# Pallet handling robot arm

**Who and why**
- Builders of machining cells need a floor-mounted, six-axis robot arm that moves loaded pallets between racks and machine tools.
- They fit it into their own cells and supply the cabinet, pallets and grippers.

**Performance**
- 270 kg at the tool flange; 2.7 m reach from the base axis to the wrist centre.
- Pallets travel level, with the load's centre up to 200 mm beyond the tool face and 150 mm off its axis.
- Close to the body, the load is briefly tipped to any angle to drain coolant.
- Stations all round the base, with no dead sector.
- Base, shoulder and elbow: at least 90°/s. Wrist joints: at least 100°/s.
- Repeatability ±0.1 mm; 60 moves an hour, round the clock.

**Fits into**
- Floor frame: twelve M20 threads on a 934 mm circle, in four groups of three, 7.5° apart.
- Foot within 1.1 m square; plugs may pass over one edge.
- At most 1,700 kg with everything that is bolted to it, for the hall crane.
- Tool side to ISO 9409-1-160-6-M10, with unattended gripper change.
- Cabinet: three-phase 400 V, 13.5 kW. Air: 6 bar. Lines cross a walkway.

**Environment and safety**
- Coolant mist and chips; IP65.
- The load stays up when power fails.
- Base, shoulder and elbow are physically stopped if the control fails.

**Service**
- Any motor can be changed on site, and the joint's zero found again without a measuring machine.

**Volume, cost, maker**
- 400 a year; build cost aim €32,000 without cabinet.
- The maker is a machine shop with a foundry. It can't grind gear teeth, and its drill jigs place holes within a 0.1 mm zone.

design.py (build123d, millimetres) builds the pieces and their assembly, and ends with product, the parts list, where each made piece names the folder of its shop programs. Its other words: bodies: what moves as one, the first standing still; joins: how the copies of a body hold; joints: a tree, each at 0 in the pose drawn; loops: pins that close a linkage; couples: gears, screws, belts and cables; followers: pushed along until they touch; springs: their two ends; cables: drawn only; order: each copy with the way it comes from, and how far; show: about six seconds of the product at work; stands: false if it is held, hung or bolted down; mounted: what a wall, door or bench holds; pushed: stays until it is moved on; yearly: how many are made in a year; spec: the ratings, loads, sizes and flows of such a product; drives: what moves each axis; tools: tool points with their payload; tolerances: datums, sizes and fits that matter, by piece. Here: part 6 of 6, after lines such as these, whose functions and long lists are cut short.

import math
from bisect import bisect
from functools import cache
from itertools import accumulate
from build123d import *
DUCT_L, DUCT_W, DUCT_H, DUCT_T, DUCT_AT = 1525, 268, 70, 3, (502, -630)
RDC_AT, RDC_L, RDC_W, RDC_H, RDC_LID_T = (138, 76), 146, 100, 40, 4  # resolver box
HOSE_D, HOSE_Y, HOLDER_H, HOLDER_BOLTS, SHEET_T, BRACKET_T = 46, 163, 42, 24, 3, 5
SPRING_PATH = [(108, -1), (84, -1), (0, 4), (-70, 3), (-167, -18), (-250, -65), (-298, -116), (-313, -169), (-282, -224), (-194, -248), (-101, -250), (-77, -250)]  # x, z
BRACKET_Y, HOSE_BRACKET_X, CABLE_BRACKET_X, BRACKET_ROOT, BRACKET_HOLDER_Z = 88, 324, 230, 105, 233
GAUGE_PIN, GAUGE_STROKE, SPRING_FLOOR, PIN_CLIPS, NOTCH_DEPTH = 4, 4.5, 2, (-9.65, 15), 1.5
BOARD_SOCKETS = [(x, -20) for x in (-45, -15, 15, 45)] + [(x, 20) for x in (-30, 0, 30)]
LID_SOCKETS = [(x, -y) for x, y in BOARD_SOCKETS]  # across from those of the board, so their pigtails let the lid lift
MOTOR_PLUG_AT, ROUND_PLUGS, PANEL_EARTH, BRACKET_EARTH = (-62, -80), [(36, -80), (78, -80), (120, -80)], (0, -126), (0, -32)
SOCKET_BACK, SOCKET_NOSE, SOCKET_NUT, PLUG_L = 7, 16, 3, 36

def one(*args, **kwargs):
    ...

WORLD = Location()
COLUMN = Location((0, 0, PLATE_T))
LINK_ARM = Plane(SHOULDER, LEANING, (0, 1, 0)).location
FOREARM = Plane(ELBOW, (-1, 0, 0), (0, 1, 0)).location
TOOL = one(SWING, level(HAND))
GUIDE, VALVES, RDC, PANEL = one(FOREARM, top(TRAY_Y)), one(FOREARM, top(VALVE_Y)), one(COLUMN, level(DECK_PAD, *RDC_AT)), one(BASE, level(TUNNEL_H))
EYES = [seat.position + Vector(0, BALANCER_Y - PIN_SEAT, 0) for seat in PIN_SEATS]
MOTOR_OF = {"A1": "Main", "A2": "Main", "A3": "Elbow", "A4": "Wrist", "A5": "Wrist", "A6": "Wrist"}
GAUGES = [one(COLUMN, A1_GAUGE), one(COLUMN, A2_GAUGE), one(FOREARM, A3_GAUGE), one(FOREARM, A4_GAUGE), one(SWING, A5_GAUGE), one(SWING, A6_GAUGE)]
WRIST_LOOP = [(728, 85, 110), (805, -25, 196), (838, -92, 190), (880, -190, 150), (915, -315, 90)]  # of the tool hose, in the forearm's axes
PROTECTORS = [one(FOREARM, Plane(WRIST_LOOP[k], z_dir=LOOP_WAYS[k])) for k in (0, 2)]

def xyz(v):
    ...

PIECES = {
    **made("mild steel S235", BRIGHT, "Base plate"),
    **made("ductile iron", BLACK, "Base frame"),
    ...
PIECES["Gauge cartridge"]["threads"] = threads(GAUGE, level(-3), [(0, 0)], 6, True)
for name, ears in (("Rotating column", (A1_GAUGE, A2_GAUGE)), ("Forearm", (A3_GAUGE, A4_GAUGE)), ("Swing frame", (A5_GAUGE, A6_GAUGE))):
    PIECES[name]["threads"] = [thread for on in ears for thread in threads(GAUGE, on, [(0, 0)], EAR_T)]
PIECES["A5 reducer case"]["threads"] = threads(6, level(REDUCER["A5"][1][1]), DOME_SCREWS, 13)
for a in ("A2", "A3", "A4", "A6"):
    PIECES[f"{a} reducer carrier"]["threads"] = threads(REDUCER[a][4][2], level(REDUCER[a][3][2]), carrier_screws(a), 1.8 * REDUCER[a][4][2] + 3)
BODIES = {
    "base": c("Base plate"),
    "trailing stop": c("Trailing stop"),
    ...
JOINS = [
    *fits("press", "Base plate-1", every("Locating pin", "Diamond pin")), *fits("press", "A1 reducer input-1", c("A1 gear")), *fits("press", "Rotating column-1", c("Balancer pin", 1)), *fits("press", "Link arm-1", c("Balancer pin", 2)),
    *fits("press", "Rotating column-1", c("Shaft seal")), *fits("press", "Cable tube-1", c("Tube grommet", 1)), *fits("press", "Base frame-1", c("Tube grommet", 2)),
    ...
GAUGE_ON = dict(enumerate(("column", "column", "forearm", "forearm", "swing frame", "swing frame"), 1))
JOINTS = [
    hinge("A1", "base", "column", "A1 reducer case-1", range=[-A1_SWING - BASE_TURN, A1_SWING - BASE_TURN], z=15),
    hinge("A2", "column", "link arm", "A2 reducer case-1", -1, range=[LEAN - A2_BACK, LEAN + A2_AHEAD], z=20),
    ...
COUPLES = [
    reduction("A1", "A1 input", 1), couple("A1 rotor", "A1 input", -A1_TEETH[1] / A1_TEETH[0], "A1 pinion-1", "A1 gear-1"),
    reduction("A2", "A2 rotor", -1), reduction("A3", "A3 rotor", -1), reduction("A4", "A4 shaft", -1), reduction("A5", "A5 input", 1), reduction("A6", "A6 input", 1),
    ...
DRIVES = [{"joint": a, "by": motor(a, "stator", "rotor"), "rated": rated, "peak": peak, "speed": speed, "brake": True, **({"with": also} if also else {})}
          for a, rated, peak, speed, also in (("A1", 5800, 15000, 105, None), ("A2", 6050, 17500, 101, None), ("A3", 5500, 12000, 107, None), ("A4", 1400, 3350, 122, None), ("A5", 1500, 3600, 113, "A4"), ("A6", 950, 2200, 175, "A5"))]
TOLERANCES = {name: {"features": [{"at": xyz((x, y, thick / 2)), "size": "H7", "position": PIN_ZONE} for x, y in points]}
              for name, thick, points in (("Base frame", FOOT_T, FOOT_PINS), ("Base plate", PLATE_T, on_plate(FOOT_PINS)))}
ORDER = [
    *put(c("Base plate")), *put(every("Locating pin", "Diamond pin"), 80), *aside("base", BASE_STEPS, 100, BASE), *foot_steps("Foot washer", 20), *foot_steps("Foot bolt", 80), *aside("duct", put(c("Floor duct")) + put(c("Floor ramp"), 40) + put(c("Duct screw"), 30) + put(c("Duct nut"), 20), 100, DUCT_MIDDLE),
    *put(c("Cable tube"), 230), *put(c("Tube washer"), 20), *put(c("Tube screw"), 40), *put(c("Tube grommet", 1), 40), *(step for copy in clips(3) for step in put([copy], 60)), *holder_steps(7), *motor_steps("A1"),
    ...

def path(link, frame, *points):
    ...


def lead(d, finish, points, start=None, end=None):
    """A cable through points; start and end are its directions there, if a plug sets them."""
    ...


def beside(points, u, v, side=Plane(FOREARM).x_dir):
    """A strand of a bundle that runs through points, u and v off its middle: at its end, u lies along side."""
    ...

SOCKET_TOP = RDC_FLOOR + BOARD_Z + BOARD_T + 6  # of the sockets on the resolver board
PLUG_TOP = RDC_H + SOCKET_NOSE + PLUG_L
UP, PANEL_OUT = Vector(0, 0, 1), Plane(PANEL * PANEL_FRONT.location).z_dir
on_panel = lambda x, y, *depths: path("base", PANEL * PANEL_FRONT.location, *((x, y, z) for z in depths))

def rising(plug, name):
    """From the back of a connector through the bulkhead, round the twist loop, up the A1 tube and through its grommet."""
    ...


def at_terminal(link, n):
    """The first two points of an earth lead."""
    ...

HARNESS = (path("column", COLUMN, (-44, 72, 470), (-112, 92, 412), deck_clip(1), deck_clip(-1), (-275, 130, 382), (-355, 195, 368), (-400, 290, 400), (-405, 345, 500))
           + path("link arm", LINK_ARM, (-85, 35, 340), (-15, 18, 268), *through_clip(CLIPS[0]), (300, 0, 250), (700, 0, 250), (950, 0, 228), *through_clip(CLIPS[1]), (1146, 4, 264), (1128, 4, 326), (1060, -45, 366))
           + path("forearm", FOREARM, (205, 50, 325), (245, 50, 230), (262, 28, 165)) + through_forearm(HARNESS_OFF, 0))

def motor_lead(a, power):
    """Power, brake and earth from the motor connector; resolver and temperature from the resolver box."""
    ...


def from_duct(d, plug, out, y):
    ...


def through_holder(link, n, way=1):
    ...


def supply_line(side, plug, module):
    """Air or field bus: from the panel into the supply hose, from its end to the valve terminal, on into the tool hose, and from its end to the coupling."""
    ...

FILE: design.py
# Rails, all from the controller's cabinet (3 x 400 V, 13.5 kVA), which also holds the two-channel stop circuit: it removes torque and drops the brakes.
#   560 V drive link: six drive channels, 3 x 48 A peak for A1 to A3 (4 x 4 mm2), 3 x 14 A peak for A4 to A6 (4 x 1.5 mm2), through the motor connector X30.
#   24 V brakes, 6 A: two switched outputs (A1 to A3, A4 to A6), on a screened pair in each motor lead.
#   24 V electronics, 0.3 A, with the data link: round connector X31 to the resolver board, which excites and reads six resolvers and six PT1000.
#   24 V field bus, 2 A, and air at 6 bar: the other round connectors, to the valve terminal and on through the tool hose to the coupling's valves and sensors.
#   Earth, 6 mm2 green-yellow: from the duct to a stud on the panel, on to one on the forearm, and back to one in the link arm; the seats of studs and sheets are left bare. The column is earthed through its two motors.
EARTH = "#c9d23a rubber"
CABLES = [
    *(motor_lead(a, power) for a in MOTOR_OF for power in (1, 0)),
    lead(6, EARTH, at_terminal("base", 1) + on_panel(120, -146, 45) + path("base", WORLD, (430, -488, 52), (452, -518, 34), (DUCT_AT[0], -530, 8), (DUCT_AT[0] + 160, -530, 8))),
    lead(6, EARTH, at_terminal("base", 2) + on_panel(-56, -116, -50) + rising((-80, 0), "earth")[2:] + beside(HARNESS, 0, 1)[:-9] + at_terminal("forearm", 4)[::-1]),
    lead(6, EARTH, at_terminal("forearm", 3) + path("forearm", FOREARM, (214, 78, 262), (180, 40, 338)) + path("link arm", LINK_ARM, (1080, -10, 386), (1112, 40, 320), (1106, 60, 222)) + at_terminal("link arm", 5)[::-1]),
    lead(6, "#8d8d92 rubber", rising(ROUND_PLUGS[0], "data") + path("column", RDC, (-100, -60, PLUG_TOP + 40), (-20, -40, PLUG_TOP + 100), *((*LID_SOCKETS[6], PLUG_TOP + z) for z in (30, 0))), -PANEL_OUT, -UP),
    *(lead(2.5, "#8d8d92 rubber", path("column", RDC, (x, -y, RDC_H - SOCKET_BACK), (x, -0.3 * y, RDC_H - 10), (x, 0.6 * y, SOCKET_TOP + 6), (x, y, SOCKET_TOP))) for x, y in BOARD_SOCKETS),
    *supply_line(1, 2, "Air module-1"), *supply_line(-1, 1, "Signal module-1"),
    from_duct(30, MOTOR_PLUG_AT, 112, -700), from_duct(12, ROUND_PLUGS[0], 52, -660), from_duct(14, ROUND_PLUGS[1], 52, -615), from_duct(18, ROUND_PLUGS[2], 52, -570),
    lead(HOSE_D, "#24262a rubber", through_holder("column", 7) + path("column", COLUMN, (-176, 300, 408), (-278, 380, 478)) + path("link arm", LINK_ARM, (20, 0, 392)) + through_holder("link arm", 1) + through_holder("link arm", 2)
         + path("link arm", LINK_ARM, (860, 95, 352), (1040, 120, 322), (1140, 10, 372)) + path("forearm", FOREARM, (150, -10, 420), (280, 30, 368)) + path("forearm", FOREARM, *((HOSE_BRACKET_X, BRACKET_Y - HOLDER_H, BRACKET_HOLDER_Z + s * 44) for s in (1, -1)))),
    lead(HOSE_D, "#24262a rubber", through_holder("forearm", 6, -1) + path("forearm", FOREARM, *((x, HOSE_Y, z) for x, z in SPRING_PATH[:0:-1])) + through_holder("forearm", 4) + path("forearm", FOREARM, (382, 152, -27)) + through_holder("forearm", 3)
         + path("forearm", FOREARM, *WRIST_LOOP) + through_holder("flange", 5, -1)),
    *(lead(HOSE_D + 12, "#24262a plastic", path("forearm", where, (0, 0, -7), (0, 0, 7))) for where in PROTECTORS),  # the protector rings that are sold on that hose, where it would rub
]

product = {
    "name": "Six-axis pallet handling robot, 270 kg, 2.7 m",
    "yearly": 400,
    "pieces": PIECES,
    "bodies": BODIES,
    "joins": JOINS,
    "joints": JOINTS,
    "loops": [{"between": ["balancer rod", "link arm"], "at": xyz(EYES[1]), "axis": [0, 1, 0]}],
    "couples": COUPLES,
    "followers": [{"joint": "trailing stop", "between": ["Trailing stop-1", "Rotating column-1"], "pushed": True}],
    "springs": [{"copy": f"Gauge spring-{n}", "from": [link, xyz(one(GAUGES[n - 1], z=SPRING_FLOOR).position)], "to": [f"A{n} gauge", xyz(one(GAUGES[n - 1], z=PIN_CLIPS[1]).position)]} for n, link in GAUGE_ON.items()],
    "drives": DRIVES,
    "tools": [{"on": "Tool flange-1", "at": xyz(TOOL.position), "payload_kg": 270}],
    "cables": CABLES,
    "order": ORDER,
    "tolerances": TOLERANCES,
    "show": [
        {"move": {"A1": 40, "A2": 45, "A3": -20, "A5": -115}, "seconds": 1.3},
        {"move": {"A2": 75, "A3": -58, "A5": -107, "A6": 90}, "seconds": 0.9},
        {"move": {"A2": 35, "A3": -35, "A5": -90}, "seconds": 0.8},
        {"move": {"A1": -150, "A4": 90, "A5": -45, "A6": -90}, "seconds": 1.9},
        {"move": {"A2": 80, "A3": -90, "A4": 0, "A5": -80, "A6": 0}, "seconds": 1.0},
        {"move": {"A1": 0, "A2": 0, "A3": 0, "A5": 0}, "seconds": 1.6},
    ],
    "stands": False,
    "mounted": ["Base plate-1", "Floor duct-1", "Floor ramp-1", "Floor ramp-2"],  # plate and ramps are anchored; the duct stands on the floor between its ramps
    # 1122 kg for the arm; the base plate (310), duct with ramps (36), dress pack and tool coupling (25) are estimated.
    "spec": {"grams": 1493000, "volts": 400, "watts": 13500, "ip": 65, "mates": [["Tool flange-1", "PCD 160"]]},
}
